We want a low-profile steering servo for 1/10-scale cars in the catalogue. The buyers are hobby shops and university labs that run these cars as test vehicles. They crash them, drive them on wet tracks, and expect to open a servo with a small screwdriver. Plan on 5,000 a year. Works cost should stay under €60 each, and I don't want more than about €25,000 tied up in tooling.

It runs on 7.4 V from a two-cell pack, through the receiver. At that voltage I need 2.94 N m at stall, for a second at a time, 0.9 N m for as long as the driver holds it, and 857 degrees a second (60 degrees in 0.07 s). With a 20 mm horn the steering link then pulls sideways on the output with 147 N, and the bearings have to take that. Give it at least 80 degrees each way, and make sure it can't be turned so far that it damages itself. Rain, spray and dust are normal; nobody will sink it.

It has to drop into the usual chassis opening, 41 x 21.5 mm. The four mounting holes are 4.7 mm, for rubber dampers, on a 49.5 x 10 mm pattern. The output sits on the centreline, 14.75 mm in from the nearer pair of holes. No more than 18 mm may hang below the mounting face, and the tip of the output may stand at most 35 mm above the bottom. Keep it under 60 g. Existing horns must fit: the common 25-tooth spline, 5.9 mm across, with an M3 screw. The lead ends in the ordinary keyed three-pin servo plug at 2.54 mm pitch.

---

## What the link and the chassis fix

The link's 147 N on a 20 mm horn is the same load as the stall torque: 147 x 0.020 = 2.94 N m. It also bends the output shaft, because it acts above the case.

The opening allows a case of 40.5 x 21 mm, with 0.25 mm free on every side. The hole pattern puts the output 10 mm from the middle of the case (49.5 / 2 - 14.75). The motor and gears therefore share a strip that is narrower than two large wheels side by side, and the gears have to be stacked.

## A flat motor under the gears

The obvious layout is a long, slim motor at the far end with its pinion near the roof. Its first wheel, 16.8 mm across on a pin at x = -1.25, would reach x = 7.2. The upper output bearing, 13 mm across, starts at x = 3.5, so they collide by 3.7 mm. The full 35 mm of height could put the wheel under the bearing, but the shaft would have to be necked there, above the output wheel, where it carries the whole torque and the link's bending.

With the first wheel lowest it only has to pass the output shaft's 5.1 mm neck, which it clears by 0.3 mm. The motor must then end below that wheel, so it is short and wide: an outer-rotor type with a 14.2 mm steel cup, a wound stator of 11 x 4.5 mm and a 12-pole ring magnet. At 4,660 rpm a volt it gives 60 / (2π x 4,660) = 2.05 mN m an ampere, or 20 mN m at a limit of 10 A.

The motor's axis lies only 0.6 mm from that of the second gear. A boss on the middle case bridges the motor pinion and carries the second gear, whose wheel is a hat that fits over the boss.

## Four meshes, 217 to 1

Three meshes would need about 6:1 each. An 11-tooth last pinion would then drive 66 teeth, which at module 0.5 is 33 mm across in a 21 mm case. Four meshes fit: 9:55, 14:46, 10:35 and 11:34, or 217:1, with modules of 0.3, 0.3, 0.4 and 0.5.

The motor's 20 mN m x 217 x an estimated 74% through greased teeth and bores gives 3.2 N m. Free speed is 7.4 x 4,660 / 217 = 159 rpm, or 950 degrees a second before friction.

The rated stall puts 2.94 / 0.0085 = 346 N on output teeth 4 mm wide. Divided by width and module that is already 173 MPa, before the tooth's form multiplies it, so cheap moulded plastic gears are out. The first wheel and pinion are 42CrMo4; the later gears are case-hardened 16MnCr5.

A hob can't cut a small pinion right beside its larger wheel. Each pinion is therefore hobbed alone, its teeth are turned down at one end, and that end is pressed into a broached, toothed hole in the wheel. The motor pinion is cut on its stainless 420 shaft.

## Holding the output shaft

Two ball bearings stand 12.75 mm apart, 6 x 13 x 3.5 mm above and 4 x 10 x 3 mm below. The full tooth load is 368 N, 6.5 mm above the lower one's middle; the link pulls 18.9 mm above it. In the worst directions the upper bearing takes 368 x 6.5 / 12.75 + 147 x 18.9 / 12.75 = 406 N, against a static rating of 440 N. The lower takes 251 N, against 270 N. Bronze bushes are cheaper, but at a friction of 0.1 they would cost up to 0.14 N m, or 5% of the torque.

The first and third gears turn on one bought needle roller, 2.5 x 15.8 mm, held in bronze inserts. The second pinion has a 3.3 mm root, and a 2.5 mm bore would leave 0.4 mm under its teeth. It is solid, and runs on its own journals.

The output gear starts as a metal injection moulding, which forms the spline, the hollow under the wheel and the slot for the position sensor. A 20 mm hob would run out about 2.6 mm past the spline, through the seal's track. The journals and gear teeth are machined afterwards.

## Where the travel ends

The controller stays within 90 degrees each way. A steel pin in the output wheel meets the ends of a curved track in the upper case at 100 degrees, still inside the potentiometer's 110. At 3.2 N m and 6 mm radius it takes 530 N. Acting 1.2 mm above the wheel, that bends the 2.5 mm shank to about 415 MPa; tempered 42CrMo4 yields near 900. The bearing's seat cuts away the inner part of the track's end; the 1.9 x 1.8 mm left for the pin's head bears about 150 MPa on average, and 6061-T6 yields at 276.

## Three milled layers

The upper case holds the upper bearing and the mounting tabs in one piece, so the larger of the two bearing loads doesn't have to cross a seam. The middle case holds the motor, the lower bearing and the boss. The cover closes the electronics.

Die casting would make cheaper blanks, but it needs a die for each layer, and the bearing and pin bores would still be machined. With the tooling limit and 5,000 a year, all three are milled from 6061-T6 and anodised. A plastic case would hold in the motor's heat.

Rubber cords seal both seams, and rings seal the output shaft and the screws. A moulded nitrile sleeve closes the cable's notch. The small turned parts (rotor cup, collar, bearing spacer, inserts) need no tooling of their own.

## Sensing, current and wires

A conductive-plastic potentiometer under the output knows its angle at switch-on. A contactless sensor wouldn't wear, but it adds a magnet and a chip to the cost. Three Hall latches under the rotor magnet time the motor.

One four-layer board, 0.8 mm thick, carries the controller and three half bridges. At 10 A the winding makes 10² x 0.18 = 18 W. One second puts 18 J into 0.75 g of copper, a rise of about 62 K. After about 1.5 s the controller falls back to 2.8 A.

The potentiometer's three wires have a loop, so that the board can be drawn out. The flat three-core lead is soldered to the board and bonded into its sleeve.

## Building and opening it

Bearings and inserts are pressed in first, and the motor is built as a unit. The first gear slides in under the boss from the side, and the main pin goes down through it. The second gear, output gear and third gear follow, greased, and the upper case closes over them. Motor, potentiometer and board go in from below, then the cover. Four M2 x 16 screws hold all three layers, with 6.1 mm of thread in the upper case.

## Check against the brief

- **Stall torque, 2.94 N m:** 3.2 N m calculated; to be tested, since it rests on the 74%. At the full 3.2 N m both output bearings are up to about 1% over their static ratings.
- **One-second stalls:** a 62 K rise calculated from cold; after a long hold the winding starts hotter, and its peak has to be worked out against class H wire's 180 °C; to be tested.
- **Lasting 0.9 N m:** 2.8 A gives 0.92 N m and about 2 W in a hot winding; to be tested.
- **Speed, 857 degrees a second:** 950 calculated without friction; to be tested.
- **Side pull, 147 N:** met only for a link no more than about 0.6 mm above the shaft's tip; 1 mm below the tip, the upper bearing has 8% in hand and the lower 7%. Missed with a ball stud that stands higher on the horn, which overloads the lower one, and from about 2 mm above the tip the upper one too. Before release both bearings need higher static ratings, to be worked out for the tallest usual ball stud at the full 3.2 N m; larger ones run into the stop's track above and the potentiometer's screw holes below, which must be laid out anew with them, and take some of the 3 g left under the mass limit. The model still has the present bearings, and the track and screw holes laid out for them.
- **Travel:** met, 90 degrees each way for the 80 asked. The stop at 100 is sized for stall; a blow at full speed or in a crash is to be tested.
- **Chassis opening:** met by the case; the rubber sleeve stands 5.5 mm out at one end and has to bend past the edge.
- **Holes, output position, spline, horn screw and plug:** met: 4.7 mm on 49.5 x 10 mm, 14.75 mm from the nearer pair, 25 teeth at 5.9 mm, M3, and keyed at 2.54 mm.
- **Heights:** met, 16.3 mm below the mounting face (limit 18) and 31 mm to the tip (limit 35).
- **Mass:** 54 g specified and about 57 g estimated, both under 60 g; to be weighed.
- **Spray and dust:** to be tested. It isn't waterproof.
- **Opening with a screwdriver:** met, four screws from below.
- **Unit cost and tooling:** not costed; before release, parts and assembly have to be added up against €60, and moulds and broaches against €25,000. Milled layers, bought bearings and pin, and the potentiometer serve them; the output gear's mould is the main tool.

Weak spots: the last two meshes work near their static flank limit at stall, so they have little left for knocks and don't suit endless reversing at full torque. There is no clutch, so a crash goes through the teeth. That stays open: the crash torque has to be worked out and, if it passes their limit, these meshes widened or a spring-loaded horn prescribed. About 0.7 degrees of play at the spline is expected, the potentiometer wears, and nothing holds the steering without power.

design.py (build123d, millimetres) builds the pieces and their assembly, and ends with product, the parts list, where each made piece names the folder of its shop programs. Its other words: bodies: what moves as one, the first standing still; joins: how the copies of a body hold; joints: a tree, each at 0 in the pose drawn; stops: copies that meet at the end of a range; couples: gears, screws, belts and cables; cables: drawn only; order: each copy with the way it comes from, and how far; show: about six seconds of the product at work; stands: false if it is held, hung or bolted down; mounted: what a wall, door or bench holds; yearly: how many are made in a year; spec: the ratings, loads, sizes and flows of such a product; drives: what moves each axis; tools: tool points with their payload. Part 1 of 2:

FILE: design.py
"""Low-profile brushless steering servo: a three-layer aluminium case, an outer-rotor motor, four spur meshes and a control board."""
import math

from build123d import *


# ---------------------------------------------------------------- Case, outside
CASE_L, CASE_W, CORNER_R = 40.5, 21, 1
LOWER_SEAM, UPPER_SEAM, SHOULDER, DECK_TOP = 4, 11, 24.5, 26.2
EDGE, SHOULDER_EDGE, LEAD_IN = 0.2, 0.3, 0.3
DECK_INSET, NOSE_X, NOSE_SWEEP, NOSE_BEVEL = 0.4, -13.2, 29, 1
CROWN_D, CROWN_TOP_D, CROWN_TOP = 13.2, 8.6, 26.9
TICK_FROM, TICK_TO, TICK_STEP, TICKS, TICK_DEPTH, TICK_ANGLE, NEUTRAL_LINE_X = 7.2, 8.2, 15, 6, 0.12, 120, -10.5
TAB_SPAN, TAB_W, TAB_Z, TAB_T, TAB_BLEND, TAB_TIP_R = 54.8, 19, 16.3, 2.3, 3, 0.5
MOUNT_PITCH, MOUNT_D = (49.5, 10), 4.7  # standard servo mounting pattern, for dampers with eyelets
MOUTH_W, MOUTH_FLARE = 3.4, 0.4
RELIEF, RELIEF_H = 4.4, 1.1
PRY_L, PRY_R, PRY_DEPTH, PRY_H = 3.6, 2, 0.4, 0.4  # a notch in the lower seam at the far end, 6 wide, for lifting the cover
SCREW_PITCH, SCREW_D, SCREW_L, SCREW_HEAD_D, SCREW_CLEAR = (36, 16.5), 2, 16, 3.7, 2.2
SCREW_THREAD, SCREW_TAP_DRILL, SCREW_HOLE = 7.2, 1.6, 8

# ---------------------------------------------------------------- Gear train: (module, teeth, profile shift, thinning of the teeth)
MOTOR_PINION, FIRST_WHEEL = (0.3, 9, 0.45, 0.01), (0.3, 55, -0.45, 0.03)  # the finest hob is module 0.3, not 0.25
FIRST_PINION, SECOND_WHEEL = (0.3, 14, 0.5, 0.02), (0.3, 46, -0.5, 0.02)
SECOND_PINION, THIRD_WHEEL = (0.4, 10, 0.4, 0.01), (0.4, 35, -0.4, 0.01)
THIRD_PINION, OUTPUT_WHEEL = (0.5, 11, 0.4, 0.01), (0.5, 34, -0.4, 0.01)
PRESSURE_ANGLE = 20
MESHES = [(MOTOR_PINION, FIRST_WHEEL), (FIRST_PINION, SECOND_WHEEL), (SECOND_PINION, THIRD_WHEEL), (THIRD_PINION, OUTPUT_WHEEL)]
STAGES = [wheel[1] / pinion[1] for pinion, wheel in MESHES]  # 217 : 1 in all
CENTRES = [pinion[0] * (pinion[1] + wheel[1]) / 2 for pinion, wheel in MESHES]
OUTPUT_X = 10
MAIN_X = OUTPUT_X - CENTRES[3]
IDLER_X = MAIN_X - CENTRES[2]
MOTOR_X = MAIN_X - CENTRES[0]

# Main pin, inserts and the heights of the gears
PIN_D, MAIN_PIN_L, MAIN_PIN_Z, MAIN_PIN_ROOM = 2.5, 15.8, 9.5, 16  # needle roller DIN 5402: up to 0.002 thinner and 0.27 shorter, never longer
# Pressing the wheels on closes these bores by 0.011 and 0.008; they are reamed that much larger, as no hone enters them
FIRST_BORE, THIRD_BORE = 2.54, 2.53
JOURNAL_D, JOURNAL_L = 2.48, 2.1  # the second pinion is solid, and turns on its own journals in two of the inserts
INSERT_D, INSERT_L, INSERT_BORE, INSERT_FLANGE_D, INSERT_FLANGE, INSERT_HOLE = 3.5, 2, 2.52, 4.5, 0.2, 2.6  # pressing closes the bore by 0.01
PRESS, TOOTH_PRESS, SEAT_PRESS, RING_SLIP, GLUE, SLIP = 0.02, 0.02, 0.01, 0.01, 0.04, 0.06  # on a diameter
SHIM_D, SHIM_T, END_PLAY, STUB_LEAD = 3.5, 0.2, 0.05, 0.1
FLOOR = 12.6  # the deck of the middle case
FIRST_Z, FIRST_WHEEL_T, FIRST_L, FIRST_STUB_D = FLOOR + INSERT_FLANGE + END_PLAY, 0.9, 2.5, 4.5
POST_TOP, POST_D = 17.3, 8  # the second gear's boss, which bridges the motor pinion
SECOND_Z, SECOND_L, SECOND_STUB_D, SECOND_HUB_T = POST_TOP + INSERT_FLANGE, 4.4, 4.1, 2
SECOND_WHEEL_Z, SECOND_WHEEL_T, HAT_BORE, HAT_D, HAT_WEB, HAT_HUB_D = 14, 1.3, 8.6, 10.2, 1, 7
THIRD_Z, THIRD_L = FIRST_Z + FIRST_L + SHIM_T + END_PLAY, 6.3
THIRD_STUB_D, THIRD_STUB_L, THIRD_WHEEL_T = 5.8, 2, 1.9  # the pinion's end stands proud of the wheel, and is its thrust face

# Output gear
SPLINE_TEETH, SPLINE_D, SPLINE_ROOT_D, SPLINE_TOP, SPLINE_TIP, SPLINE_TIP_D = 25, 5.9, 5.3, 31, 0.8, 4.8  # Futaba 25T spline
RUN_OUT_D, RUN_OUT_L = 5.65, 0.5  # under the crown the spline's gaps run out on a cone, which leads the shaft seal onto its journal
HORN_SCREW_D, HORN_THREAD, HORN_TAP_DRILL, HORN_HOLE = 3, 6, 2.5, 7  # M3 horn screw
OUTPUT_Z, OUTPUT_WHEEL_T, OUTPUT_HUB_D, OUTPUT_NECK_D, HUB_FILLET = THIRD_Z, 4, 6.8, 5.1, 0.3
HOLLOW_R, HOLLOW_W, HOLLOW_DEPTH, HOLLOW_FILLET, HOLLOW_FROM = 4.7, 3, 2.2, 0.6, 60  # a curved hollow under the wheel, which ends 60 degrees from the stop pin
HUB_CORE_D = 2  # the horn screw's hole goes on down to the wheel, which keeps the moulding's wall even
# Bore, outside, width. Stalled, with the link's pull on top, they bear 406 and 251 N; their static ratings are 440 and 270 N
UPPER_BEARING, LOWER_BEARING = (6, 13, 3.5), (4, 10, 3)
UPPER_BEARING_Z, LOWER_BEARING_Z = 22.1, FLOOR - LOWER_BEARING[2]
RING_RELIEF, OUTPUT_PLAY = 0.1, 0.1  # a shoulder touches one ring only, and the case screws don't load the balls
FOOT_Z, SLOT_D, SLOT_W, SLOT_DEPTH = LOWER_BEARING_Z + RING_RELIEF, 2.6, 1.6, 2  # the lower journal's end has a slot for the potentiometer's tang
THROW, TRAVEL = 90, 100  # each way: the controller's limit, and the stop's; the potentiometer reads to 110
STOP_R, STOP_PIN_D, STOP_PIN_L, STOP_HEAD_D, STOP_HEAD_H, TRACK_W = 6, 2.5, 3.6, 4.5, 2.1, 4.8

# ---------------------------------------------------------------- Case, inside
WALL, ROOM_R, CEILING, STOP_CEILING, STOP_BLOCK_X, POCKET_R, WHEEL_GAP = 1.1, 9.2, 22.2, 19.9, 4, 2.6, 0.4
RIB_W, ROOF_POCKET, ROOF_POCKET_AT, SMALL_POCKET_R, ROOF = 6, (11, 5.6), (-2, 6), 2.1, 1  # the rib holds both upper inserts
TRACK_TOP, LIP_Z, LIP_BORE, UPPER_RELIEF_D, LOWER_RELIEF_D = CEILING - EDGE, 26.4, 6.2, 10.5, 7.5
CORD, GLAND, GROOVE_W, GROOVE_Z = 0.6, 0.48, 0.8, 11.2  # upper seam seal and shaft seal, squeezed 20%
FACE_CORD, FACE_GLAND, FACE_GROOVE_W = 0.7, 0.55, 1.1  # lower seam seal, squeezed 21%
SCREW_CORD, SCREW_GLAND, SCREW_GLAND_D = 0.5, 0.4, 3.2
COVER_WALL, COVER_FLOOR, COVER_CORNER, COVER_CORNER_R, LEDGE_W, LEDGE_PLAY = 1.6, 0.7, 5, 2.1, 0.8, 0.15
SPIGOT_END_X, BAY_WALL, BAY_X, BAY_TOP, DECK_POCKET, DECK_POCKET_AT = 16, 0.8, -1.8, 8.6, (6, 4.6), (1.4, 5.7)
PINION_ROOM_D, PINION_ROOM_TOP, WINDOW_X, WINDOW_H = 4.2, 14.3, -9.9, 1.4
SMALL_SCREW_D, SMALL_TAP_DRILL, SMALL_CLEAR, SMALL_HEAD = 1.6, 1.25, 1.8, (3.2, 1.3)
BOARD_SCREW_X, BOARD_SCREW_Y, BOARD_SCREW_L, BOARD_THREAD, BOARD_SCREW_HOLE = -3.7, 6.2, 5, 4, 4.7
SHEET_T, SHEET_INSET = 0.1, 0.2

# ---------------------------------------------------------------- Boards and potentiometer
BOARD_Z, BOARD_T, BOARD_INSET, BOARD_END_X = 2.3, 0.8, 0.4, 15.3
BOARD_TOP = BOARD_Z + BOARD_T
LEAD_PAD_X, LEAD_PAD_PITCH, LEAD_HOLE = 13, 2, 1.2
POT_PAD_AT, POT_PAD_PITCH, POT_HOLE = (0.3, -2.2), 1.2, 0.6
POT_BODY, POT_EAR_Y, POT_EAR_W, POT_EAR_T, POT_NECK_D, POT_NECK_H = (11, 9.2, 3.4), 6.4, 3.2, 1, 4.5, 0.8
POT_SCREW_L, POT_THREAD, POT_SCREW_HOLE = 3, 2.6, 3.2
POT_SHAFT_D, POT_TANG, POT_SLIT = 2.5, 1.7, (0.5, 2.5)  # the slit tang springs in its slot, so it has no play
POT_TAG, POT_TAG_PITCH, POT_TAG_DROP = (1, 0.8, 0.3), 1.6, 2.8
POT_WIRE_D, POT_LOOP_R, POT_LOOP_Y, POT_LOOP_Z = 0.6, 2, 5.2, 6

# ---------------------------------------------------------------- Motor: 9 slots, 12 poles, outer rotor; the middle case encloses it
MOTOR_D, MOTOR_ROOM_TOP = 14.6, 11.85
EAR_T, EAR_W, BASE_RELIEF = 1, 3.4, 0.2
BASE_TOP = BOARD_TOP + EAR_T
TUBE_D, TUBE_SHOULDER_D, TUBE_BORE, TUBE_TOP = 5, 5.5, 3.4, 10.9
MOTOR_BEARING, MOTOR_BEARING_Z = (2, 4, 1.2), 4.7
SPACER_BORE, SPACER_L = 3.2, TUBE_TOP - MOTOR_BEARING_Z - 2 * MOTOR_BEARING[2]
STATOR_D, STATOR_Z, STATOR_T, SLOTS, YOKE_D, TOOTH_W, SHOE_T, SLOT_MOUTH = 11, 5.75, 4.5, 9, 6.4, 1.3, 0.45, 0.7
COIL_FROM, COIL_TO, COIL_BUILD, COIL_END = 3.3, 4.85, 0.5, 0.65  # 8 turns of 0.3 wire on each tooth; the coil's taper is an even build
PHASE_PIN_D, PHASE_PIN_R, PHASE_HOLE, PHASE_CLEAR, PIN_END_Z = 0.8, 4.2, 1, 2.3, 1.7
MAGNET_D, MAGNET_BORE, MAGNET_Z, MAGNET_H = 12.8, 11.3, 5.35, 5.2  # it overhangs the stator, down toward the Hall latches
CUP_D, CUP_WEB_Z, CUP_WEB, CUP_BORE, CUP_HUB_D, CUP_STEP_D = 14.2, TUBE_TOP + SHIM_T, 0.5, 2.1, 3.6, 12.3  # the wall carries all the magnet's flux
ROTOR_SHIM_D, COLLAR_D, COLLAR_BORE, COLLAR_L = 3, 2.8, 2.02, 1.3
MOTOR_PINION_D, MOTOR_PINION_T = 3.5, 1.4  # cut on the shaft, with its tips turned down
SHAFT_Z, SHAFT_TOP = MOTOR_BEARING_Z - COLLAR_L, FLOOR + MOTOR_PINION_T
HALL_BOARD_D, HALL_BOARD_BORE, HALL_BOARD_T = 13.5, 5.6, 0.4
HALL_R, HALL_ANGLES = 5.75, (60, 100, 260)  # under the magnet's end face, and midway between two coils
HEADER_NETS = ["HALL_C", "HEAT", "GND", "+3V3", "HALL_A", "HALL_B"]
HEADER_X, HEADER_PINS, HEADER_PITCH, HEADER_W, HEADER_PIN, HEADER_HOLE = -4.1, len(HEADER_NETS), 1.27, 1.9, 0.4, 0.75

# ---------------------------------------------------------------- Sleeve, lead and plug
LEAD_Z, CORE_D, SLEEVE_END_X = 2.6, 1.3, 25.7
SLEEVE_ROOT, SLEEVE_TIP, SLEEVE_FLANGE, SLEEVE_FLANGE_T = (6, 3.2), (5.4, 2.6), (7.2, 4.2), 0.7  # width, height
NOTCH_W, NOTCH_Z, SLEEVE_KEEPER_W, LEAD_WEB = 5.4, 1.3, 6.8, 0.4
SLEEVE_SQUEEZE = 0.3  # 17% of the rubber between the notch and the lead
PLUG, PLUG_PITCH, PLUG_FIN, PLUG_X = (7.9, 14, 2.6), 2.54, (0.7, 0.7), 48  # Futaba J plug

SCREW_PLACES = [(i * SCREW_PITCH[0] / 2, j * SCREW_PITCH[1] / 2) for i in (-1, 1) for j in (-1, 1)]
MOUNT_PLACES = [(i * MOUNT_PITCH[0] / 2, j * MOUNT_PITCH[1] / 2) for i in (-1, 1) for j in (-1, 1)]
BOARD_SCREW_PLACES = [(BOARD_SCREW_X, j * BOARD_SCREW_Y) for j in (-1, 1)]
POT_SCREW_PLACES = [(OUTPUT_X, j * POT_EAR_Y) for j in (-1, 1)]
EAR_PLACES = [(x - MOTOR_X, y) for x, y in BOARD_SCREW_PLACES]
PIN_PLACES = [(MAIN_X, 0), (IDLER_X, 0)]
LOWER_INSERT_HOLES = [((MAIN_X, 0), FLOOR, MAIN_PIN_Z), ((IDLER_X, 0), POST_TOP, POST_TOP - INSERT_HOLE)]  # place, mouth and floor
UPPER_INSERT_HOLES = [((MAIN_X, 0), CEILING, MAIN_PIN_Z + MAIN_PIN_ROOM), ((IDLER_X, 0), CEILING, CEILING + INSERT_HOLE)]
OUTPUT_AT, MOTOR_AT = [(OUTPUT_X, 0)], [(MOTOR_X, 0)]
LEAD_PADS = [(LEAD_PAD_X, j * LEAD_PAD_PITCH) for j in (-1, 0, 1)]
POT_PADS = [(POT_PAD_AT[0] + k * POT_PAD_PITCH, POT_PAD_AT[1]) for k in (-1, 0, 1)]
HEADER_PLACES = [(HEADER_X, (k - (HEADER_PINS - 1) / 2) * HEADER_PITCH) for k in range(HEADER_PINS)]
CUT = Mode.SUBTRACT
UP = (Align.CENTER, Align.CENTER, Align.MIN)


def polar(r, degrees):
    return (r * math.cos(math.radians(degrees)), r * math.sin(math.radians(degrees)))


PHASE_PLACES = [polar(PHASE_PIN_R, k * 360 / SLOTS) for k in (-1, 0, 1)]
TICK_LINES = [(polar(TICK_FROM, 180 + k * TICK_STEP), polar(TICK_TO if k else OUTPUT_X - NEUTRAL_LINE_X, 180 + k * TICK_STEP)) for k in range(-TICKS, TICKS + 1)]


# ================================================================ Features that many pieces use
def rod(d, z0, z1, at=((0, 0),), mode=Mode.ADD):
    """A round boss or, with CUT, a flat-bottomed bore, at each place."""
    with Locations(*[(x, y, z0) for x, y in at]):
        Cylinder(d / 2, z1 - z0, align=UP, mode=mode)


def cone(d0, d1, z0, z1, at=((0, 0),), mode=Mode.ADD):
    with Locations(*[(x, y, z0) for x, y in at]):
        Cone(d0 / 2, d1 / 2, z1 - z0, align=UP, mode=mode)


def lead_in(d, z, way, size=LEAD_IN, at=((0, 0),)):
    """Chamfers the mouth of a bore that opens upward (way 1) or downward (way -1) at z."""
    if way > 0:
        cone(d, d + 2 * size, z - size, z, at, CUT)
    else:
        cone(d + 2 * size, d, z, z + size, at, CUT)


def slab(sketch, z0, z1, mode=Mode.ADD):
    extrude(sketch.moved(Location((0, 0, z0))), amount=z1 - z0, dir=(0, 0, 1), mode=mode)


def rim(builder, z, inner=False):
    """The outer (or the longest inner) edges of the largest level face at z."""
    face = builder.faces().filter_by(Plane.XY).filter_by_position(Axis.Z, z - 1e-3, z + 1e-3).sort_by(SortBy.AREA)[-1]
    return (face.inner_wires().sort_by(SortBy.LENGTH)[-1] if inner else face.outer_wire()).edges()


def tip_d(gear):
    module, teeth, shift, _ = gear
    return module * (teeth + 2 + 2 * shift)


def root_d(gear):
    module, teeth, shift, _ = gear
    return module * (teeth - 2.5 + 2 * shift)


def base_d(gear):
    return gear[0] * gear[1] * math.cos(math.radians(PRESSURE_ANGLE))


def half_tooth(gear, r):
    """Half the angle that an involute tooth spans at radius r."""
    module, teeth, shift, thinning = gear
    pressure, roll = math.radians(PRESSURE_ANGLE), math.acos(min(base_d(gear) / 2 / r, 1))
    thickness = module * (math.pi / 2 + 2 * shift * math.tan(pressure)) - thinning
    return math.degrees(thickness / (module * teeth) + math.tan(pressure) - pressure - math.tan(roll) + roll)


def gear_sketch(gear):
    """A spur gear with a tooth on +x."""
    pitch, root, tip = 360 / gear[1], root_d(gear) / 2, tip_d(gear) / 2
    start = max(base_d(gear) / 2, root)
    low, high = half_tooth(gear, start), half_tooth(gear, tip)
    with BuildSketch(mode=Mode.PRIVATE) as sketch:
        with BuildLine():
            with BuildLine(mode=Mode.PRIVATE) as tooth:
                for side in (-1, 1):
                    ThreePointArc(*[polar(r, side * half_tooth(gear, r)) for r in (start, (start + tip) / 2, tip)])
                    if start > root:
                        Line(polar(root, side * low), polar(start, side * low))
                CenterArc((0, 0), tip, -high, 2 * high)
                CenterArc((0, 0), root, low, pitch - 2 * low)
            add([edge.rotate(Axis.Z, k * pitch) for k in range(gear[1]) for edge in tooth.edges()])
        make_face()
    return sketch.sketch


def socket_pilot_d(pinion):
    return round(root_d(pinion) + 0.6 * pinion[0], 1)


def socket_tooth(pinion, stub_d):
    """One flank of the toothed hole in a wheel that its pinion's turned-down teeth are pressed into: (radius, half angle), going outward."""
    radii = (socket_pilot_d(pinion) / 2 - 0.03, (socket_pilot_d(pinion) + stub_d) / 4, (stub_d - TOOTH_PRESS) / 2)
    return [(r, half_tooth(pinion, r) - math.degrees(TOOTH_PRESS / 4 / r)) for r in radii]


def socket_sketch(pinion, stub_d):
    flank = socket_tooth(pinion, stub_d)
    crest, half = flank[-1]
    with BuildSketch(mode=Mode.PRIVATE) as tooth:
        with BuildLine():
            Polyline(*[polar(r, -a) for r, a in flank[::-1]], *[polar(r, a) for r, a in flank])
            CenterArc((0, 0), crest, -half, 2 * half)
        make_face()
    with BuildSketch(mode=Mode.PRIVATE) as sketch:
        Circle(socket_pilot_d(pinion) / 2)
        with PolarLocations(0, pinion[1]):
            add(tooth.sketch)
    return sketch.sketch


# ================================================================ Outlines of the case
def case_outline():
    with BuildSketch(mode=Mode.PRIVATE) as sketch:
        RectangleRounded(CASE_L, CASE_W, CORNER_R)
    return sketch.sketch


def tab_outline():
    with BuildSketch(mode=Mode.PRIVATE) as sketch:
        RectangleRounded(CASE_L, CASE_W, CORNER_R)
        RectangleRounded(TAB_SPAN, TAB_W, TAB_TIP_R)
        fillet([v for v in sketch.vertices() if abs(abs(v.X) - CASE_L / 2) < 0.01], TAB_BLEND)
    return sketch.sketch


def tab_openings():
    """Four holes, each open to the tab's end through a flared mouth."""
    reach = (TAB_SPAN - MOUNT_PITCH[0]) / 2
    edge = [(0, MOUTH_W / 2), (reach - MOUTH_FLARE, MOUTH_W / 2), (reach + 1, MOUTH_W / 2 + MOUTH_FLARE + 1)]
    with BuildSketch(mode=Mode.PRIVATE) as sketch:
        for x, y in MOUNT_PLACES:
            with Locations(Location((x, y), 0 if x > 0 else 180)):
                Circle(MOUNT_D / 2)
                Polygon(*[(u, -v) for u, v in edge], *edge[::-1], align=None)
    return sketch.sketch


def deck_outline():
    x, y = CASE_L / 2 - DECK_INSET, CASE_W / 2 - DECK_INSET
    corner = NOSE_X + y * math.tan(math.radians(NOSE_SWEEP))
    with BuildSketch(mode=Mode.PRIVATE) as sketch:
        Polygon((NOSE_X, 0), (corner, -y), (x, -y), (x, y), (corner, y), align=None)
        fillet(sketch.vertices().group_by(Axis.X)[-1], CORNER_R)
    return sketch.sketch


def gear_room(inset=0):
    with BuildSketch(mode=Mode.PRIVATE) as sketch:
        RectangleRounded(CASE_L - 2 * (WALL + inset), CASE_W - 2 * (WALL + inset), ROOM_R - inset)
    return sketch.sketch


def cut_off(outline, x0, x1, radius):
    """What lies between x0 and x1 of an outline, with the new corners rounded."""
    with BuildSketch(mode=Mode.PRIVATE) as sketch:
        add(outline)
        with Locations(((x0 + x1) / 2, 0)):
            Rectangle(x1 - x0, 2 * CASE_W, mode=Mode.INTERSECT)
        fillet([v for v in sketch.vertices() if min(abs(v.X - x0), abs(v.X - x1)) < 1e-4], radius)
    return sketch.sketch


def high_room():
    """The room for the third wheel; the block beside it takes the stop pin's blow."""
    with BuildSketch(mode=Mode.PRIVATE) as sketch:
        add(cut_off(gear_room(), -CASE_L, STOP_BLOCK_X, POCKET_R))
        with Locations((MAIN_X, 0)):
            Circle(tip_d(THIRD_WHEEL) / 2 + WHEEL_GAP)
    return sketch.sketch


def rib_pocket():
    """It runs round the rib, along both sides and the far end."""
    with BuildSketch(mode=Mode.PRIVATE) as sketch:
        add(cut_off(gear_room(), -CASE_L, STOP_BLOCK_X, POCKET_R))
        SlotCenterPoint((0, 0), (IDLER_X, 0), RIB_W, mode=CUT)
        fillet([v for v in sketch.vertices() if abs(v.X - STOP_BLOCK_X) + abs(abs(v.Y) - RIB_W / 2) < 1e-4], POCKET_R)
    return sketch.sketch


def side_pockets(size, x, y):
    with BuildSketch(mode=Mode.PRIVATE) as sketch:
        with Locations((x, -y), (x, y)):
            RectangleRounded(*size, SMALL_POCKET_R)
    return sketch.sketch


def roof_pockets():
    return side_pockets(ROOF_POCKET, *ROOF_POCKET_AT)


def deck_pockets():
    return side_pockets(DECK_POCKET, *DECK_POCKET_AT)


def stop_track():
    """The stop pin's head meets the round ends of this track at the ends of the travel."""
    half = TRAVEL - math.degrees((TRACK_W - STOP_HEAD_D) / 2 / STOP_R)
    with BuildSketch(mode=Mode.PRIVATE) as sketch:
        SlotArc(Edge.make_three_point_arc(*[Vector(OUTPUT_X, 0) + polar(STOP_R, a) for a in (-half, 0, half)]), TRACK_W)
    return sketch.sketch


def board_room(inset=0, ledge=0):
    """The pocket of the bottom cover, whose corners pass inside the case screws; a ledge narrows it along both sides."""
    with BuildSketch(mode=Mode.PRIVATE) as sketch:
        Rectangle(CASE_L - 2 * (COVER_WALL + inset), CASE_W - 2 * (COVER_WALL + inset + ledge))
        chamfer(sketch.vertices(), COVER_CORNER - ledge - inset * (2 - math.sqrt(2)))
        fillet(sketch.vertices(), COVER_CORNER_R + BAY_WALL - inset)
    return sketch.sketch


def bay():
    return cut_off(board_room(BAY_WALL), BAY_X, CASE_L, COVER_CORNER_R)


def reliefs():
    reach = 2 * RELIEF
    with BuildSketch(mode=Mode.PRIVATE) as sketch:
        with GridLocations(CASE_L, CASE_W, 2, 2):
            RectangleRounded(reach, reach, RELIEF - (CASE_L - SCREW_PITCH[0]) / 2)
    return sketch.sketch


def base_outline(gap=0):
    """The motor's base with its two ears, about the motor's axis."""
    with BuildSketch(mode=Mode.PRIVATE) as sketch:
        Circle(MOTOR_D / 2 + gap)
        for x, y in EAR_PLACES:
            SlotCenterPoint((x / 2, y / 2), (x, y), EAR_W + 2 * gap)
        fillet([v for v in sketch.vertices() if v.X > 0 and abs(v.Y) > 1 and abs(math.hypot(v.X, v.Y) - MOTOR_D / 2 - gap) < 1e-3], COVER_CORNER_R / 2 - gap)
    return sketch.sketch


def ear_pocket():
    with BuildSketch(mode=Mode.PRIVATE) as sketch:
        x0, x1 = BOARD_SCREW_X - EAR_W, BAY_X + 2 * COVER_CORNER_R
        with Locations(((x0 + x1) / 2, 0)):
            RectangleRounded(x1 - x0, CASE_W - 2 * (COVER_WALL + BAY_WALL), COVER_CORNER_R)
    return sketch.sketch


# ================================================================ Case
def make_upper_case():
    seat_d, seat_top = UPPER_BEARING[1], UPPER_BEARING_Z + UPPER_BEARING[2]
    tick_w = 2 * TICK_DEPTH * math.tan(math.radians(TICK_ANGLE / 2))
    with BuildPart(mode=Mode.PRIVATE) as deck:
        slab(deck_outline(), SHOULDER, DECK_TOP)
        chamfer([e for e in rim(deck, DECK_TOP) if e.center().X > 0], EDGE)
        for side in (-1, 1):  # the two bevels of the V nose
            out = Vector(*polar(1, 180 + side * NOSE_SWEEP), 1)
            split(bisect_by=Plane((NOSE_X, 0, DECK_TOP - NOSE_BEVEL), z_dir=out), keep=Keep.BOTTOM)
    with BuildPart() as case:
        slab(case_outline(), UPPER_SEAM, SHOULDER)
        chamfer(rim(case, SHOULDER), SHOULDER_EDGE)
        chamfer(rim(case, UPPER_SEAM), EDGE)
        slab(gear_room(), UPPER_SEAM, STOP_CEILING, CUT)
        chamfer(rim(case, UPPER_SEAM, inner=True), LEAD_IN)
        slab(tab_outline() - tab_openings() - gear_room(-WALL / 2), TAB_Z, TAB_Z + TAB_T)
        add(deck.part)
        with BuildSketch(Plane.XZ):  # the crown, which rounds off into the deck
            with BuildLine():
                top, foot = (OUTPUT_X + CROWN_TOP_D / 2, CROWN_TOP), (OUTPUT_X + CROWN_D / 2, DECK_TOP)
                Polyline(foot, (OUTPUT_X, DECK_TOP), (OUTPUT_X, CROWN_TOP), top)
                TangentArc(top, foot, tangent=(1, 0))
            make_face()
        revolve(axis=Axis((OUTPUT_X, 0, 0), (0, 0, 1)))
        for start, end in TICK_LINES:  # angle scale and neutral line for the horn
            way = Vector(end) - Vector(start)
            with BuildSketch(Plane((OUTPUT_X + start[0], start[1], DECK_TOP), x_dir=Vector(0, 0, 1).cross(way), z_dir=way)):
                Polygon((-tick_w, TICK_DEPTH), (0, -TICK_DEPTH), (tick_w, TICK_DEPTH), align=None)
            extrude(amount=way.length, mode=CUT)
        slab(high_room(), STOP_CEILING, CEILING, CUT)
        slab(rib_pocket(), CEILING, SHOULDER - ROOF, CUT)
        slab(roof_pockets(), SHOULDER - ROOF, DECK_TOP - ROOF, CUT)
        slab(stop_track(), STOP_CEILING, TRACK_TOP, CUT)
        rod(seat_d + 2 * EDGE, STOP_CEILING, TRACK_TOP, OUTPUT_AT, CUT)
        lead_in(seat_d, TRACK_TOP, -1, EDGE, OUTPUT_AT)
        rod(seat_d - SEAT_PRESS, TRACK_TOP, seat_top, OUTPUT_AT, CUT)
        rod(UPPER_RELIEF_D, seat_top, seat_top + RING_RELIEF, OUTPUT_AT, CUT)
        rod(UPPER_BEARING[0] + 2 * GLAND, seat_top, LIP_Z, OUTPUT_AT, CUT)
        rod(LIP_BORE, LIP_Z, CROWN_TOP, OUTPUT_AT, CUT)
        for place, mouth, floor in UPPER_INSERT_HOLES:
            rod(INSERT_D, mouth, floor, [place], CUT)
            lead_in(INSERT_D, mouth, -1, EDGE, [place])
        rod(SCREW_D, UPPER_SEAM, UPPER_SEAM + SCREW_THREAD, SCREW_PLACES, CUT)
        rod(SCREW_TAP_DRILL, UPPER_SEAM, UPPER_SEAM + SCREW_HOLE, SCREW_PLACES, CUT)
    return case.part


def make_middle_case():
    with BuildPart() as case:
        slab(case_outline(), LOWER_SEAM, UPPER_SEAM)
        chamfer(rim(case, LOWER_SEAM) + rim(case, UPPER_SEAM), EDGE)
        # The plug pilots the upper case, and carries the upper seam seal
        slab(gear_room(SLIP / 2), UPPER_SEAM, FLOOR)
        chamfer(rim(case, FLOOR), EDGE)
        slab(gear_room(-EDGE) - gear_room(GLAND), GROOVE_Z, GROOVE_Z + GROOVE_W, CUT)
        # The spigot pilots the bottom cover, and is the ledge that the board is screwed against
        slab(board_room(SLIP / 2), BOARD_TOP, LOWER_SEAM)
        chamfer(rim(case, BOARD_TOP), EDGE)
        with Locations((SPIGOT_END_X, 0, BOARD_TOP)):
            Box(CASE_W, CASE_W, LOWER_SEAM - BOARD_TOP, align=(Align.MIN, Align.CENTER, Align.MIN), mode=CUT)
        slab(board_room(SLIP / 2 - FACE_GROOVE_W) - board_room(SLIP / 2), LOWER_SEAM, LOWER_SEAM + FACE_GLAND, CUT)
        # Idler boss, with the window through which the first wheel reaches the motor pinion
        rod(POST_D, FLOOR, POST_TOP, PIN_PLACES[1:])
        chamfer(rim(case, POST_TOP), EDGE)
        with Locations((WINDOW_X, 0, FLOOR)):
            Box(POST_D, POST_D, WINDOW_H, align=(Align.MIN, Align.CENTER, Align.MIN), mode=CUT)
        # Seat of the lower output bearing, with the potentiometer's pilot under it
        rod(LOWER_BEARING[1] - SEAT_PRESS, LOWER_BEARING_Z, FLOOR, OUTPUT_AT, CUT)
        lead_in(LOWER_BEARING[1], FLOOR, 1, at=OUTPUT_AT)
        rod(LOWER_RELIEF_D, LOWER_BEARING_Z - RING_RELIEF, LOWER_BEARING_Z, OUTPUT_AT, CUT)
        rod(POT_NECK_D, BAY_TOP, LOWER_BEARING_Z, OUTPUT_AT, CUT)
        # Motor room and electronics bay
        rod(MOTOR_D + SLIP, BOARD_TOP, MOTOR_ROOM_TOP, MOTOR_AT, CUT)
        lead_in(MOTOR_D + SLIP, BOARD_TOP, -1, EDGE / 2, MOTOR_AT)
        rod(PINION_ROOM_D, MOTOR_ROOM_TOP, PINION_ROOM_TOP, MOTOR_AT, CUT)
        slab(ear_pocket(), BOARD_TOP, BASE_TOP, CUT)
        slab(bay(), BOARD_TOP, BAY_TOP, CUT)
        slab(deck_pockets(), BAY_TOP, FLOOR - ROOF, CUT)
        lead_in(POT_NECK_D, BAY_TOP, -1, EDGE, OUTPUT_AT)
        # Holes
        for place, mouth, floor in LOWER_INSERT_HOLES:
            rod(INSERT_D, floor, mouth, [place], CUT)
            lead_in(INSERT_D, mouth, 1, EDGE, [place])
        rod(SCREW_CLEAR, LOWER_SEAM, UPPER_SEAM, SCREW_PLACES, CUT)
        rod(SMALL_SCREW_D, BAY_TOP, BAY_TOP + POT_THREAD, POT_SCREW_PLACES, CUT)
        rod(SMALL_TAP_DRILL, BAY_TOP, BAY_TOP + POT_SCREW_HOLE, POT_SCREW_PLACES, CUT)
        rod(SMALL_SCREW_D, BASE_TOP, BASE_TOP + BOARD_THREAD, BOARD_SCREW_PLACES, CUT)
        rod(SMALL_TAP_DRILL, BASE_TOP, BASE_TOP + BOARD_SCREW_HOLE, BOARD_SCREW_PLACES, CUT)
    return case.part


def make_bottom_cover():
    with BuildPart() as cover:
        slab(case_outline(), 0, LOWER_SEAM)
        chamfer(rim(cover, 0) + rim(cover, LOWER_SEAM), EDGE)
        slab(board_room(), BOARD_Z - LEDGE_PLAY, LOWER_SEAM, CUT)
        chamfer(rim(cover, LOWER_SEAM, inner=True), EDGE / 2)
        slab(board_room(ledge=LEDGE_W), COVER_FLOOR, BOARD_Z, CUT)
        with Locations((CASE_L / 2, 0, NOTCH_Z)):
            Box(4 * COVER_WALL, NOTCH_W, LOWER_SEAM, align=UP, mode=CUT)  # for the cable sleeve
        with BuildSketch(Plane.XY.offset(LOWER_SEAM)):
            with Locations((PRY_DEPTH - PRY_R - CASE_L / 2, 0)):
                SlotCenterToCenter(PRY_L, 2 * PRY_R, rotation=90)
        extrude(amount=-PRY_H, mode=CUT)
        slab(reliefs(), 0, RELIEF_H, CUT)
        rod(SCREW_CLEAR, RELIEF_H, LOWER_SEAM, SCREW_PLACES, CUT)
        rod(SCREW_GLAND_D, RELIEF_H, RELIEF_H + SCREW_GLAND, SCREW_PLACES, CUT)
    return cover.part


def make_insert():
    """Bronze seat of the main pin, and bush of the second gear; the flange, on z = 0, is the gear's thrust face."""
    with BuildPart() as insert:
        rod(INSERT_D + PRESS, -INSERT_L, 0)
        rod(INSERT_FLANGE_D, 0, INSERT_FLANGE)
        chamfer(rim(insert, -INSERT_L), EDGE)
        rod(INSERT_BORE, -INSERT_L, INSERT_FLANGE, mode=CUT)
        lead_in(INSERT_BORE, INSERT_FLANGE, 1, EDGE)
    return insert.part


def sheet_outline():
    return cut_off(board_room(SHEET_INSET, LEDGE_W), -CASE_L, SPIGOT_END_X + 1, 1)


def make_insulating_sheet():
    with BuildPart() as sheet:
        slab(sheet_outline(), 0, SHEET_T)
    return sheet.part


def make_cable_sleeve():
    """Along +x from the case's end wall; the lead's middle is the x axis."""
    neck_top, neck_low = LOWER_SEAM - LEAD_Z, NOTCH_Z - LEAD_Z
    with BuildPart() as sleeve:
        for x, size in ((SLEEVE_FLANGE_T, SLEEVE_ROOT), (SLEEVE_END_X - CASE_L / 2, SLEEVE_TIP)):
            with BuildSketch(Plane.YZ.offset(x)):
                RectangleRounded(*size, 0.9)
        loft()
        with BuildSketch(Plane.YZ):
            with Locations((0, 0.1)):
                RectangleRounded(*SLEEVE_FLANGE, 0.8)
        extrude(amount=SLEEVE_FLANGE_T)
        with BuildSketch(Plane.YZ):  # the neck is squeezed in the notch
            with Locations((0, (neck_top + neck_low) / 2)):
                Rectangle(NOTCH_W + SLEEVE_SQUEEZE, neck_top - neck_low + SLEEVE_SQUEEZE)
        extrude(amount=-COVER_WALL)
        with BuildSketch(Plane.YZ.offset(-COVER_WALL)):  # the keeper behind the wall takes a pull on the lead
            with Locations((0, neck_top)):
                Rectangle(SLEEVE_KEEPER_W, LOWER_SEAM - COVER_FLOOR - SHEET_T, align=(Align.CENTER, Align.MAX))
        extrude(amount=-SLEEVE_FLANGE_T - 0.1)
        extrude(lead_passage(), amount=CASE_W, both=True, mode=CUT)
    return sleeve.part


def lead_passage():
    """It follows the flat lead's three cores and their web, so that no water runs in between them."""
    with BuildSketch(Plane.YZ, mode=Mode.PRIVATE) as sketch:
        Rectangle(2 * CORE_D, LEAD_WEB)
        for k in (-1, 0, 1):
            with Locations((k * CORE_D, 0)):
                Circle(CORE_D / 2)
    return sketch.sketch


# ================================================================ Gears
def pinion_part(gear, length, stub_d, stub_from, stub_to):
    """Where a pinion's teeth are turned down, it is pressed into its wheel."""
    with BuildPart(mode=Mode.PRIVATE) as blank:
        rod(tip_d(gear) + 1, 0, length)
        rod(tip_d(gear) + 1, stub_from, stub_to, mode=CUT)
        if stub_from:
            rod(stub_d, stub_from, stub_to - STUB_LEAD)
            cone(stub_d, stub_d - 2 * STUB_LEAD, stub_to - STUB_LEAD, stub_to)
        else:
            cone(stub_d - 2 * STUB_LEAD, stub_d, 0, STUB_LEAD)
            rod(stub_d, STUB_LEAD, stub_to)
    with BuildPart(mode=Mode.PRIVATE) as pinion:
        slab(gear_sketch(gear), 0, length)
        add(blank.part, mode=Mode.INTERSECT)
    return pinion.part


def running_bore(d, length):
    rod(d, 0, length, mode=CUT)
    lead_in(d, 0, -1, EDGE / 2)
    lead_in(d, length, 1, EDGE / 2)


def make_first_pinion():
    with BuildPart() as pinion:
        add(pinion_part(FIRST_PINION, FIRST_L, FIRST_STUB_D, 0, FIRST_WHEEL_T))
        running_bore(FIRST_BORE, FIRST_L)
    return pinion.part


def make_second_pinion():
    with BuildPart() as pinion:
        add(pinion_part(SECOND_PINION, SECOND_L, SECOND_STUB_D, 0, SECOND_HUB_T))
        rod(JOURNAL_D, -JOURNAL_L, SECOND_L + JOURNAL_L)
        chamfer(rim(pinion, -JOURNAL_L) + rim(pinion, SECOND_L + JOURNAL_L), EDGE)
    return pinion.part


def make_third_pinion():
    with BuildPart() as pinion:
        add(pinion_part(THIRD_PINION, THIRD_L, THIRD_STUB_D, THIRD_L - THIRD_STUB_L, THIRD_L))
        running_bore(THIRD_BORE, THIRD_L)
    return pinion.part


def make_first_wheel():
    with BuildPart() as wheel:
        slab(gear_sketch(FIRST_WHEEL), 0, FIRST_WHEEL_T)
        slab(socket_sketch(FIRST_PINION, FIRST_STUB_D), 0, FIRST_WHEEL_T, CUT)
    return wheel.part


def make_second_wheel():
    """A hat that fits over the idler boss, with the teeth on its brim."""
    web = SECOND_Z - SECOND_WHEEL_Z
    with BuildPart() as wheel:
        slab(gear_sketch(SECOND_WHEEL), 0, SECOND_WHEEL_T)
        rod(HAT_D, SECOND_WHEEL_T, web + HAT_WEB)
        chamfer(rim(wheel, web + HAT_WEB), LEAD_IN)
        rod(HAT_HUB_D, web + HAT_WEB, web + SECOND_HUB_T)
        rod(HAT_BORE, 0, web, mode=CUT)
        lead_in(HAT_BORE, 0, -1)
        slab(socket_sketch(SECOND_PINION, SECOND_STUB_D), web, web + SECOND_HUB_T, CUT)
    return wheel.part


def make_third_wheel():
    with BuildPart() as wheel:
        slab(gear_sketch(THIRD_WHEEL), 0, THIRD_WHEEL_T)
        slab(socket_sketch(THIRD_PINION, THIRD_STUB_D), 0, THIRD_WHEEL_T, CUT)
    return wheel.part


def spline_sketch():
    pitch = 360 / SPLINE_TEETH
    tooth = [(SPLINE_ROOT_D, -0.42), (SPLINE_D, -0.1), (SPLINE_D, 0.1), (SPLINE_ROOT_D, 0.42)]
    with BuildSketch(mode=Mode.PRIVATE) as sketch:
        Polygon(*[polar(d / 2, (k + part) * pitch) for k in range(SPLINE_TEETH) for d, part in tooth], align=None)
    return sketch.sketch


def slot_sketch():
    with BuildSketch(mode=Mode.PRIVATE) as sketch:
        Circle(SLOT_D / 2)
        Rectangle(2 * SLOT_D, SLOT_W, mode=Mode.INTERSECT)
    return sketch.sketch


def wheel_hollow():
    with BuildPart(mode=Mode.PRIVATE) as hollow:
        with BuildSketch(Plane.XY.offset(HOLLOW_DEPTH)):
            SlotArc(Edge.make_three_point_arc(*[polar(HOLLOW_R, a) for a in (HOLLOW_FROM, 180, -HOLLOW_FROM)]), HOLLOW_W)
        extrude(amount=OUTPUT_WHEEL_T, dir=(0, 0, -1))
        fillet(rim(hollow, HOLLOW_DEPTH), HOLLOW_FILLET)
    return hollow.part


def make_output_gear():
    """The wheel's underside is z = 0. Both journals slip into their bearings by hand."""
    journal, spline, top = UPPER_BEARING_Z - OUTPUT_PLAY - OUTPUT_Z, CROWN_TOP - OUTPUT_Z, SPLINE_TOP - OUTPUT_Z
    neck, foot, run_out = FLOOR - OUTPUT_Z, FOOT_Z - OUTPUT_Z, spline - RUN_OUT_L
    with BuildPart() as gear:
        rod(SPLINE_D + EDGE, run_out, top)
        chamfer(rim(gear, top), SPLINE_TIP, (SPLINE_D + EDGE - SPLINE_TIP_D) / 2, reference=gear.faces().filter_by(GeomType.CYLINDER)[0])
        slab(spline_sketch(), run_out, top, Mode.INTERSECT)
        rod(UPPER_BEARING[0] - RING_SLIP, journal, run_out)
        cone(UPPER_BEARING[0] - RING_SLIP, RUN_OUT_D, run_out, spline)
        rod(OUTPUT_HUB_D, OUTPUT_WHEEL_T, journal)
        slab(gear_sketch(OUTPUT_WHEEL), 0, OUTPUT_WHEEL_T)
        rod(OUTPUT_NECK_D, neck, 0)
        fillet(rim(gear, OUTPUT_WHEEL_T, inner=True) + rim(gear, 0, inner=True), HUB_FILLET)
        rod(LOWER_BEARING[0] - RING_SLIP, foot, neck)
        chamfer(rim(gear, foot), LEAD_IN)
        slab(slot_sketch(), foot, foot + SLOT_DEPTH, CUT)
        add(wheel_hollow(), mode=CUT)
        rod(STOP_PIN_D, 0, OUTPUT_WHEEL_T, [(STOP_R, 0)], CUT)
        rod(HORN_SCREW_D, top - HORN_THREAD, top, mode=CUT)
        rod(HORN_TAP_DRILL, top - HORN_HOLE, top, mode=CUT)
        rod(HUB_CORE_D, HOLLOW_DEPTH, top, mode=CUT)
        lead_in(HORN_SCREW_D, top, 1, EDGE)
    return gear.part


def make_stop_pin():
    """The head stands on z = 0, and reaches out past the upper bearing's seat. The shank's lower half is knurled."""
    with BuildPart() as pin:
        rod(STOP_HEAD_D, 0, STOP_HEAD_H)
        rod(STOP_PIN_D + PRESS, -STOP_PIN_L, 0)
        chamfer(rim(pin, -STOP_PIN_L), LEAD_IN)
    return pin.part


# ================================================================ Motor
def header_slot():
    with BuildSketch(mode=Mode.PRIVATE) as sketch:
        with Locations((HEADER_X, 0)):
            RectangleRounded(HEADER_W + 0.3, HEADER_PINS * HEADER_PITCH + 0.7, 0.8)
    return sketch.sketch


def make_motor_base():
    """The ears' underside is z = 0. The disc pilots in the middle case; both bearings sit in one bore, the lower on its lip."""
    outside, tube_top = MOTOR_BEARING[1], TUBE_TOP - BOARD_TOP
    with BuildPart() as base:
        slab(base_outline(), 0, EAR_T)
        chamfer(rim(base, EAR_T), EDGE / 2)
        rod(MOTOR_D + LEAD_IN, 0, BASE_RELIEF, mode=CUT)  # only the ears touch the control board
        rod(TUBE_SHOULDER_D, EAR_T, STATOR_Z - BOARD_TOP)
        rod(TUBE_D - GLUE, EAR_T, tube_top)
        chamfer(rim(base, tube_top), EDGE / 2)
        rod(TUBE_BORE, 0, tube_top, mode=CUT)
        rod(outside - SEAT_PRESS, MOTOR_BEARING_Z - BOARD_TOP, tube_top, mode=CUT)
        lead_in(outside, tube_top, 1, EDGE / 2)
        slab(header_slot(), 0, EAR_T, CUT)
        rod(PHASE_CLEAR, 0, EAR_T, PHASE_PLACES, CUT)
        rod(SMALL_CLEAR, 0, EAR_T, EAR_PLACES, CUT)
    return base.part


def make_bearing_spacer():
    """Stands between the outer rings of the motor's bearings."""
    with BuildPart() as spacer:
        rod(MOTOR_BEARING[1] - SLIP, 0, SPACER_L)
        rod(SPACER_BORE, 0, SPACER_L, mode=CUT)
    return spacer.part


def make_rotor_cup():
    """The skirt's edge is z = 0."""
    web, top = CUP_WEB_Z - MAGNET_Z, FLOOR - MAGNET_Z
    with BuildPart() as cup:
        rod(CUP_D, 0, web + CUP_WEB)
        chamfer(rim(cup, web + CUP_WEB), LEAD_IN)
        rod(CUP_HUB_D, web + CUP_WEB, top)
        rod(MAGNET_D + GLUE, 0, MAGNET_H, mode=CUT)
        lead_in(MAGNET_D + GLUE, 0, -1, EDGE / 2)
        rod(CUP_STEP_D, MAGNET_H, web, mode=CUT)
        rod(CUP_BORE, 0, top, mode=CUT)
        lead_in(CUP_BORE, top, 1, EDGE / 2)
    return cup.part


def make_motor_shaft():
    """The pinion is cut on the shaft, and the cup is pressed up against it."""
    cup, pinion, top = CUP_WEB_Z - SHAFT_Z, FLOOR - SHAFT_Z, SHAFT_TOP - SHAFT_Z
    with BuildPart() as shaft:
        slab(gear_sketch(MOTOR_PINION), pinion, top)
        rod(MOTOR_PINION_D, pinion, top, mode=Mode.INTERSECT)
        rod(CUP_BORE + PRESS, cup, pinion)
        rod(MOTOR_BEARING[0] - RING_SLIP, 0, cup)
        chamfer(rim(shaft, 0), EDGE)
    return shaft.part


def make_rotor_collar():
    """Bonded to the shaft while a 2 N weight presses it onto the lower inner ring: it keeps the rotor down, and preloads both bearings."""
    with BuildPart() as collar:
        rod(COLLAR_D, 0, COLLAR_L)
        rod(COLLAR_BORE, 0, COLLAR_L, mode=CUT)
        lead_in(COLLAR_BORE, COLLAR_L, 1, EDGE / 2)
    return collar.part


def make_stator_core():
    with BuildPart() as core:
        with BuildSketch():
            Circle(STATOR_D / 2)
            Circle(STATOR_D / 2 - SHOE_T, mode=CUT)
            with PolarLocations(STATOR_D / 2, SLOTS, start_angle=180 / SLOTS):
                Rectangle(4 * SHOE_T, SLOT_MOUTH, mode=CUT)
            with PolarLocations(0, SLOTS):
                Rectangle(STATOR_D / 2 - SHOE_T / 2, TOOTH_W, align=(Align.MIN, Align.CENTER))
            Circle(YOKE_D / 2)
            Circle(TUBE_D / 2, mode=CUT)
        extrude(amount=STATOR_T)
    return core.part

def make_stator_winding():
    """Nine coils in star, their crossover wires, and the three phase pins."""
    with BuildPart(mode=Mode.PRIVATE) as coil:
        with BuildSketch(Plane.YZ.offset(COIL_FROM)):
            with Locations((0, STATOR_T / 2)):
                RectangleRounded(TOOTH_W + 2 * COIL_BUILD, STATOR_T + 2 * COIL_END, COIL_BUILD + 0.1)
                Rectangle(TOOTH_W, STATOR_T, mode=CUT)
        extrude(amount=COIL_TO - COIL_FROM)
    with BuildPart() as winding:
        rod(2 * COIL_FROM + 0.6, -COIL_END + 0.2, -0.2)
        rod(2 * COIL_FROM - 0.3, -COIL_END, 0, mode=CUT)
        with PolarLocations(0, SLOTS):
            add(coil.part)
        rod(PHASE_PIN_D, PIN_END_Z - STATOR_Z, -COIL_END / 2, PHASE_PLACES)
        chamfer(winding.edges().group_by(Axis.Z)[0], EDGE)
    return winding.part


def make_ring_magnet():
    with BuildPart() as magnet:
        rod(MAGNET_D, 0, MAGNET_H)
        rod(MAGNET_BORE, 0, MAGNET_H, mode=CUT)
    return magnet.part


def hall_board_outline():
    with BuildSketch(mode=Mode.PRIVATE) as sketch:
        Circle(HALL_BOARD_D / 2)
        Circle(HALL_BOARD_BORE / 2, mode=CUT)
    return sketch.sketch


def make_hall_board():
    with BuildPart() as board:
        slab(hall_board_outline(), 0, HALL_BOARD_T)
        rod(PHASE_HOLE, 0, HALL_BOARD_T, PHASE_PLACES, CUT)
        rod(HEADER_HOLE, 0, HALL_BOARD_T, HEADER_PLACES, CUT)
    return board.part


def make_hall_header():
    """Six pointed pins in an insulating holder, which stands on z = 0 between the two boards."""
    with BuildPart() as header:
        with BuildSketch():
            with Locations((HEADER_X, 0)):
                RectangleRounded(HEADER_W, HEADER_PINS * HEADER_PITCH, 0.4)
        extrude(amount=EAR_T)
        with Locations(*[(x, y, PIN_END_Z - BOARD_TOP) for x, y in HEADER_PLACES]):
            Box(HEADER_PIN, HEADER_PIN, BASE_TOP + HALL_BOARD_T + 0.3 - PIN_END_Z, align=UP)
        chamfer(header.edges().group_by(Axis.Z)[0], HEADER_PIN / 4)
    return header.part


# ================================================================ Control board, potentiometer and plug
def board_outline():
    return cut_off(board_room(BOARD_INSET), -CASE_L, BOARD_END_X, 1)


def make_control_board():
    with BuildPart() as board:
        slab(board_outline(), 0, BOARD_T)
        rod(SMALL_CLEAR, 0, BOARD_T, BOARD_SCREW_PLACES, CUT)
        rod(PHASE_HOLE, 0, BOARD_T, [(MOTOR_X + x, y) for x, y in PHASE_PLACES], CUT)
        rod(HEADER_HOLE, 0, BOARD_T, [(MOTOR_X + x, y) for x, y in HEADER_PLACES], CUT)
        rod(LEAD_HOLE, 0, BOARD_T, LEAD_PADS, CUT)
        rod(POT_HOLE, 0, BOARD_T, POT_PADS, CUT)
    return board.part


def make_potentiometer_body():
    """The mounting face is z = 0."""
    length, width, height = POT_BODY
    with BuildPart() as body:
        with BuildSketch():
            RectangleRounded(length, width, 1.5)
        extrude(amount=-height)
        with BuildSketch():
            SlotCenterToCenter(2 * POT_EAR_Y, POT_EAR_W, rotation=90)
        extrude(amount=-POT_EAR_T)
        rod(POT_NECK_D - SLIP, 0, POT_NECK_H)
        chamfer(rim(body, POT_NECK_H), EDGE)
        with Locations(*[(-length / 2, k * POT_TAG_PITCH, -POT_TAG_DROP) for k in (-1, 0, 1)]):
            Box(*POT_TAG, align=(Align.MAX, Align.CENTER, Align.CENTER))  # solder tags
        rod(POT_SHAFT_D + SLIP, 1 - height, POT_NECK_H, mode=CUT)
        rod(SMALL_CLEAR, -POT_EAR_T, 0, [(0, y) for _, y in POT_SCREW_PLACES], CUT)
    return body.part


def make_potentiometer_shaft():
    tang = FOOT_Z - EDGE - BAY_TOP
    with BuildPart() as shaft:
        rod(POT_SHAFT_D, 1 - POT_BODY[2], tang + SLOT_DEPTH)
        with Locations((0, 0, tang)):
            with GridLocations(0, POT_TANG + POT_SHAFT_D, 1, 2):
                Box(2 * POT_SHAFT_D, POT_SHAFT_D, SLOT_DEPTH, align=UP, mode=CUT)
        chamfer(rim(shaft, tang + SLOT_DEPTH).filter_by(GeomType.LINE), LEAD_IN)
        with Locations((0, 0, tang + SLOT_DEPTH)):
            Box(2 * POT_SHAFT_D, *POT_SLIT, align=(Align.CENTER, Align.CENTER, Align.MAX), mode=CUT)
    return shaft.part


def make_plug():
    """The lead enters at y = 0; the key fin stands on the signal side."""
    width, length, height = PLUG
    with BuildPart() as plug:
        Box(width, length, height, align=(Align.CENTER, Align.MIN, Align.CENTER))
        chamfer(plug.edges().filter_by(Axis.Y).group_by(Axis.Z)[0], 0.4)
        with Locations((-width / 2, length, height / 2)):
            Box(PLUG_FIN[0], 0.7 * length, PLUG_FIN[1], align=(Align.MAX, Align.MAX, Align.MAX))
        for k in (-1, 0, 1):
            with Locations((k * PLUG_PITCH, 0, 0)):
                Box(1.8, 6, 1.8, mode=CUT)  # crimp barrel
            with Locations((k * PLUG_PITCH, length, 0)):
                Box(1, length, 1, mode=CUT)  # socket for a 0.64 square pin
            with Locations((k * PLUG_PITCH, length / 2, height / 2)):
                Box(1.6, 3, 0.8, mode=CUT)  # latch window
    return plug.part


# ================================================================ Standard parts
def ball_track(size, play=0, mode=Mode.ADD):
    """The room that a bearing's balls sweep."""
    bore, outside, width = size
    with Locations((0, 0, width / 2)):
        Torus((bore + outside) / 4, 0.16 * (outside - bore) + play, mode=mode)


def make_inner_ring(size):
    bore, outside, width = size
    with BuildPart() as ring:
        rod(bore + 0.28 * (outside - bore), 0, width)
        rod(bore, 0, width, mode=CUT)
        lead_in(bore, 0, -1, 0.08)
        lead_in(bore, width, 1, 0.08)
        ball_track(size, RING_SLIP, CUT)
    return ring.part


def make_outer_ring(size):
    """With its balls and cage, which stand back from both faces."""
    bore, outside, width = size
    with BuildPart() as ring:
        rod(outside, 0, width)
        chamfer(rim(ring, 0) + rim(ring, width), 0.08)
        rod(bore + 0.28 * (outside - bore) + SLIP, 0, width, mode=CUT)
        for z in (0, width - 0.15):
            rod(outside - 0.28 * (outside - bore), z, z + 0.15, mode=CUT)
        ball_track(size)
    return ring.part


def make_pin(d, length):
    with BuildPart() as pin:
        rod(d, 0, length)
        chamfer(rim(pin, 0) + rim(pin, length), EDGE)
    return pin.part


def make_shim(bore, outside):
    with BuildPart() as shim:
        rod(outside, 0, SHIM_T)
        rod(bore + SLIP, 0, SHIM_T, mode=CUT)
    return shim.part


def make_pan_screw(d, length, head_d, head_h):
    """Cross-recessed; the head bears on z = 0 and the shank points to -z."""
    with BuildPart() as screw:
        rod(head_d, 0, head_h)
        fillet(rim(screw, head_h), 0.65 * head_h)
        rod(d, -length, 0)
        chamfer(rim(screw, -length), 0.12 * d)
        for plane in (Plane.XZ, Plane.YZ):
            with BuildSketch(plane):
                Polygon((-0.5 * d, head_h), (-0.15 * d, 0.2 * head_h), (0.15 * d, 0.2 * head_h), (0.5 * d, head_h), align=None)
            extrude(amount=0.11 * d, both=True, mode=CUT)
    return screw.part


def make_o_ring(mean_d, cord):
    with BuildPart() as ring:
        Torus(mean_d / 2, cord / 2)
    return ring.part


def make_seam_seal(outline, cord):
    """An O-ring as it lies in a groove whose middle line is the outline."""
    path = outline.wire()
    with BuildPart() as seal:
        with BuildSketch(Plane(path @ 0, z_dir=path % 0)):
            Circle(cord / 2)
        sweep(path=path)
    return seal.part


# ================================================================ Assembly
def meshed(turn, gear, way, mate):
    """The angle at which mate meshes with gear, which stands at turn and sees it in the direction way."""
    return way + 180 - (0.5 - (way - turn) * gear[1] / 360) * 360 / mate[1]


THIRD_TURN = meshed(0, OUTPUT_WHEEL, 180, THIRD_PINION)
SECOND_TURN = meshed(THIRD_TURN, THIRD_WHEEL, 180, SECOND_PINION)
FIRST_TURN = meshed(SECOND_TURN, SECOND_WHEEL, 0, FIRST_PINION)
MOTOR_TURN = meshed(FIRST_TURN, FIRST_WHEEL, 180, MOTOR_PINION)


def on(x, z, turn=0):
    return Location((x, 0, z), (0, 0, turn))


def hanging(x, y, z):
    return Location((x, y, z), (180, 0, 0))


if __name__ == "__main__":
    insert = make_insert()
    case_screw = make_pan_screw(SCREW_D, SCREW_L, SCREW_HEAD_D, RELIEF_H)
    board_screw, pot_screw = (make_pan_screw(SMALL_SCREW_D, length, *SMALL_HEAD) for length in (BOARD_SCREW_L, POT_SCREW_L))
    screw_seal = make_o_ring(SCREW_D + SCREW_CORD, SCREW_CORD)
    motor_inner, motor_outer = make_inner_ring(MOTOR_BEARING), make_outer_ring(MOTOR_BEARING)
    motor_bearing_heights = (MOTOR_BEARING_Z, TUBE_TOP - MOTOR_BEARING[2])
    assembly = Compound(children=[
        on(0, 0) * make_middle_case(),  # Middle case-1
        on(0, 0) * make_upper_case(),  # Upper case-1
        on(0, 0) * make_bottom_cover(),  # Bottom cover-1
        *[hanging(x, y, RELIEF_H) * case_screw for x, y in SCREW_PLACES],  # Case screw
        *[Location((x, y, RELIEF_H + SCREW_GLAND / 2)) * screw_seal for x, y in SCREW_PLACES],  # Screw seal
        on(0, GROOVE_Z + GROOVE_W / 2) * make_seam_seal(gear_room(GLAND / 2), CORD),  # Upper seam seal-1
        on(0, LOWER_SEAM + FACE_GLAND / 2) * make_seam_seal(board_room((SLIP - FACE_GROOVE_W) / 2), FACE_CORD),  # Lower seam seal-1
        on(OUTPUT_X, LIP_Z - CORD / 2) * make_o_ring(UPPER_BEARING[0] + GLAND, CORD),  # Shaft seal-1
        on(MAIN_X, FLOOR) * insert,  # Pin insert-1
        on(IDLER_X, POST_TOP) * insert,  # Pin insert-2
        hanging(MAIN_X, 0, CEILING) * insert,  # Pin insert-3
        hanging(IDLER_X, 0, CEILING) * insert,  # Pin insert-4
        on(MAIN_X, MAIN_PIN_Z) * make_pin(PIN_D, MAIN_PIN_L),  # Main pin-1
        on(MAIN_X, THIRD_Z - SHIM_T) * make_shim(PIN_D, SHIM_D),  # Thrust shim-1
        on(MAIN_X, FIRST_Z, FIRST_TURN) * make_first_wheel(),  # First wheel-1
        on(MAIN_X, FIRST_Z, FIRST_TURN) * make_first_pinion(),  # First pinion-1
        on(IDLER_X, SECOND_WHEEL_Z, SECOND_TURN) * make_second_wheel(),  # Second wheel-1
        on(IDLER_X, SECOND_Z, SECOND_TURN) * make_second_pinion(),  # Second pinion-1
        on(MAIN_X, THIRD_Z + THIRD_L - THIRD_STUB_L, THIRD_TURN) * make_third_wheel(),  # Third wheel-1
        on(MAIN_X, THIRD_Z, THIRD_TURN) * make_third_pinion(),  # Third pinion-1
        on(OUTPUT_X, OUTPUT_Z) * make_output_gear(),  # Output gear-1
        on(OUTPUT_X + STOP_R, OUTPUT_Z + OUTPUT_WHEEL_T) * make_stop_pin(),  # Stop pin-1
        on(OUTPUT_X, UPPER_BEARING_Z) * make_inner_ring(UPPER_BEARING),  # Upper bearing inner ring-1
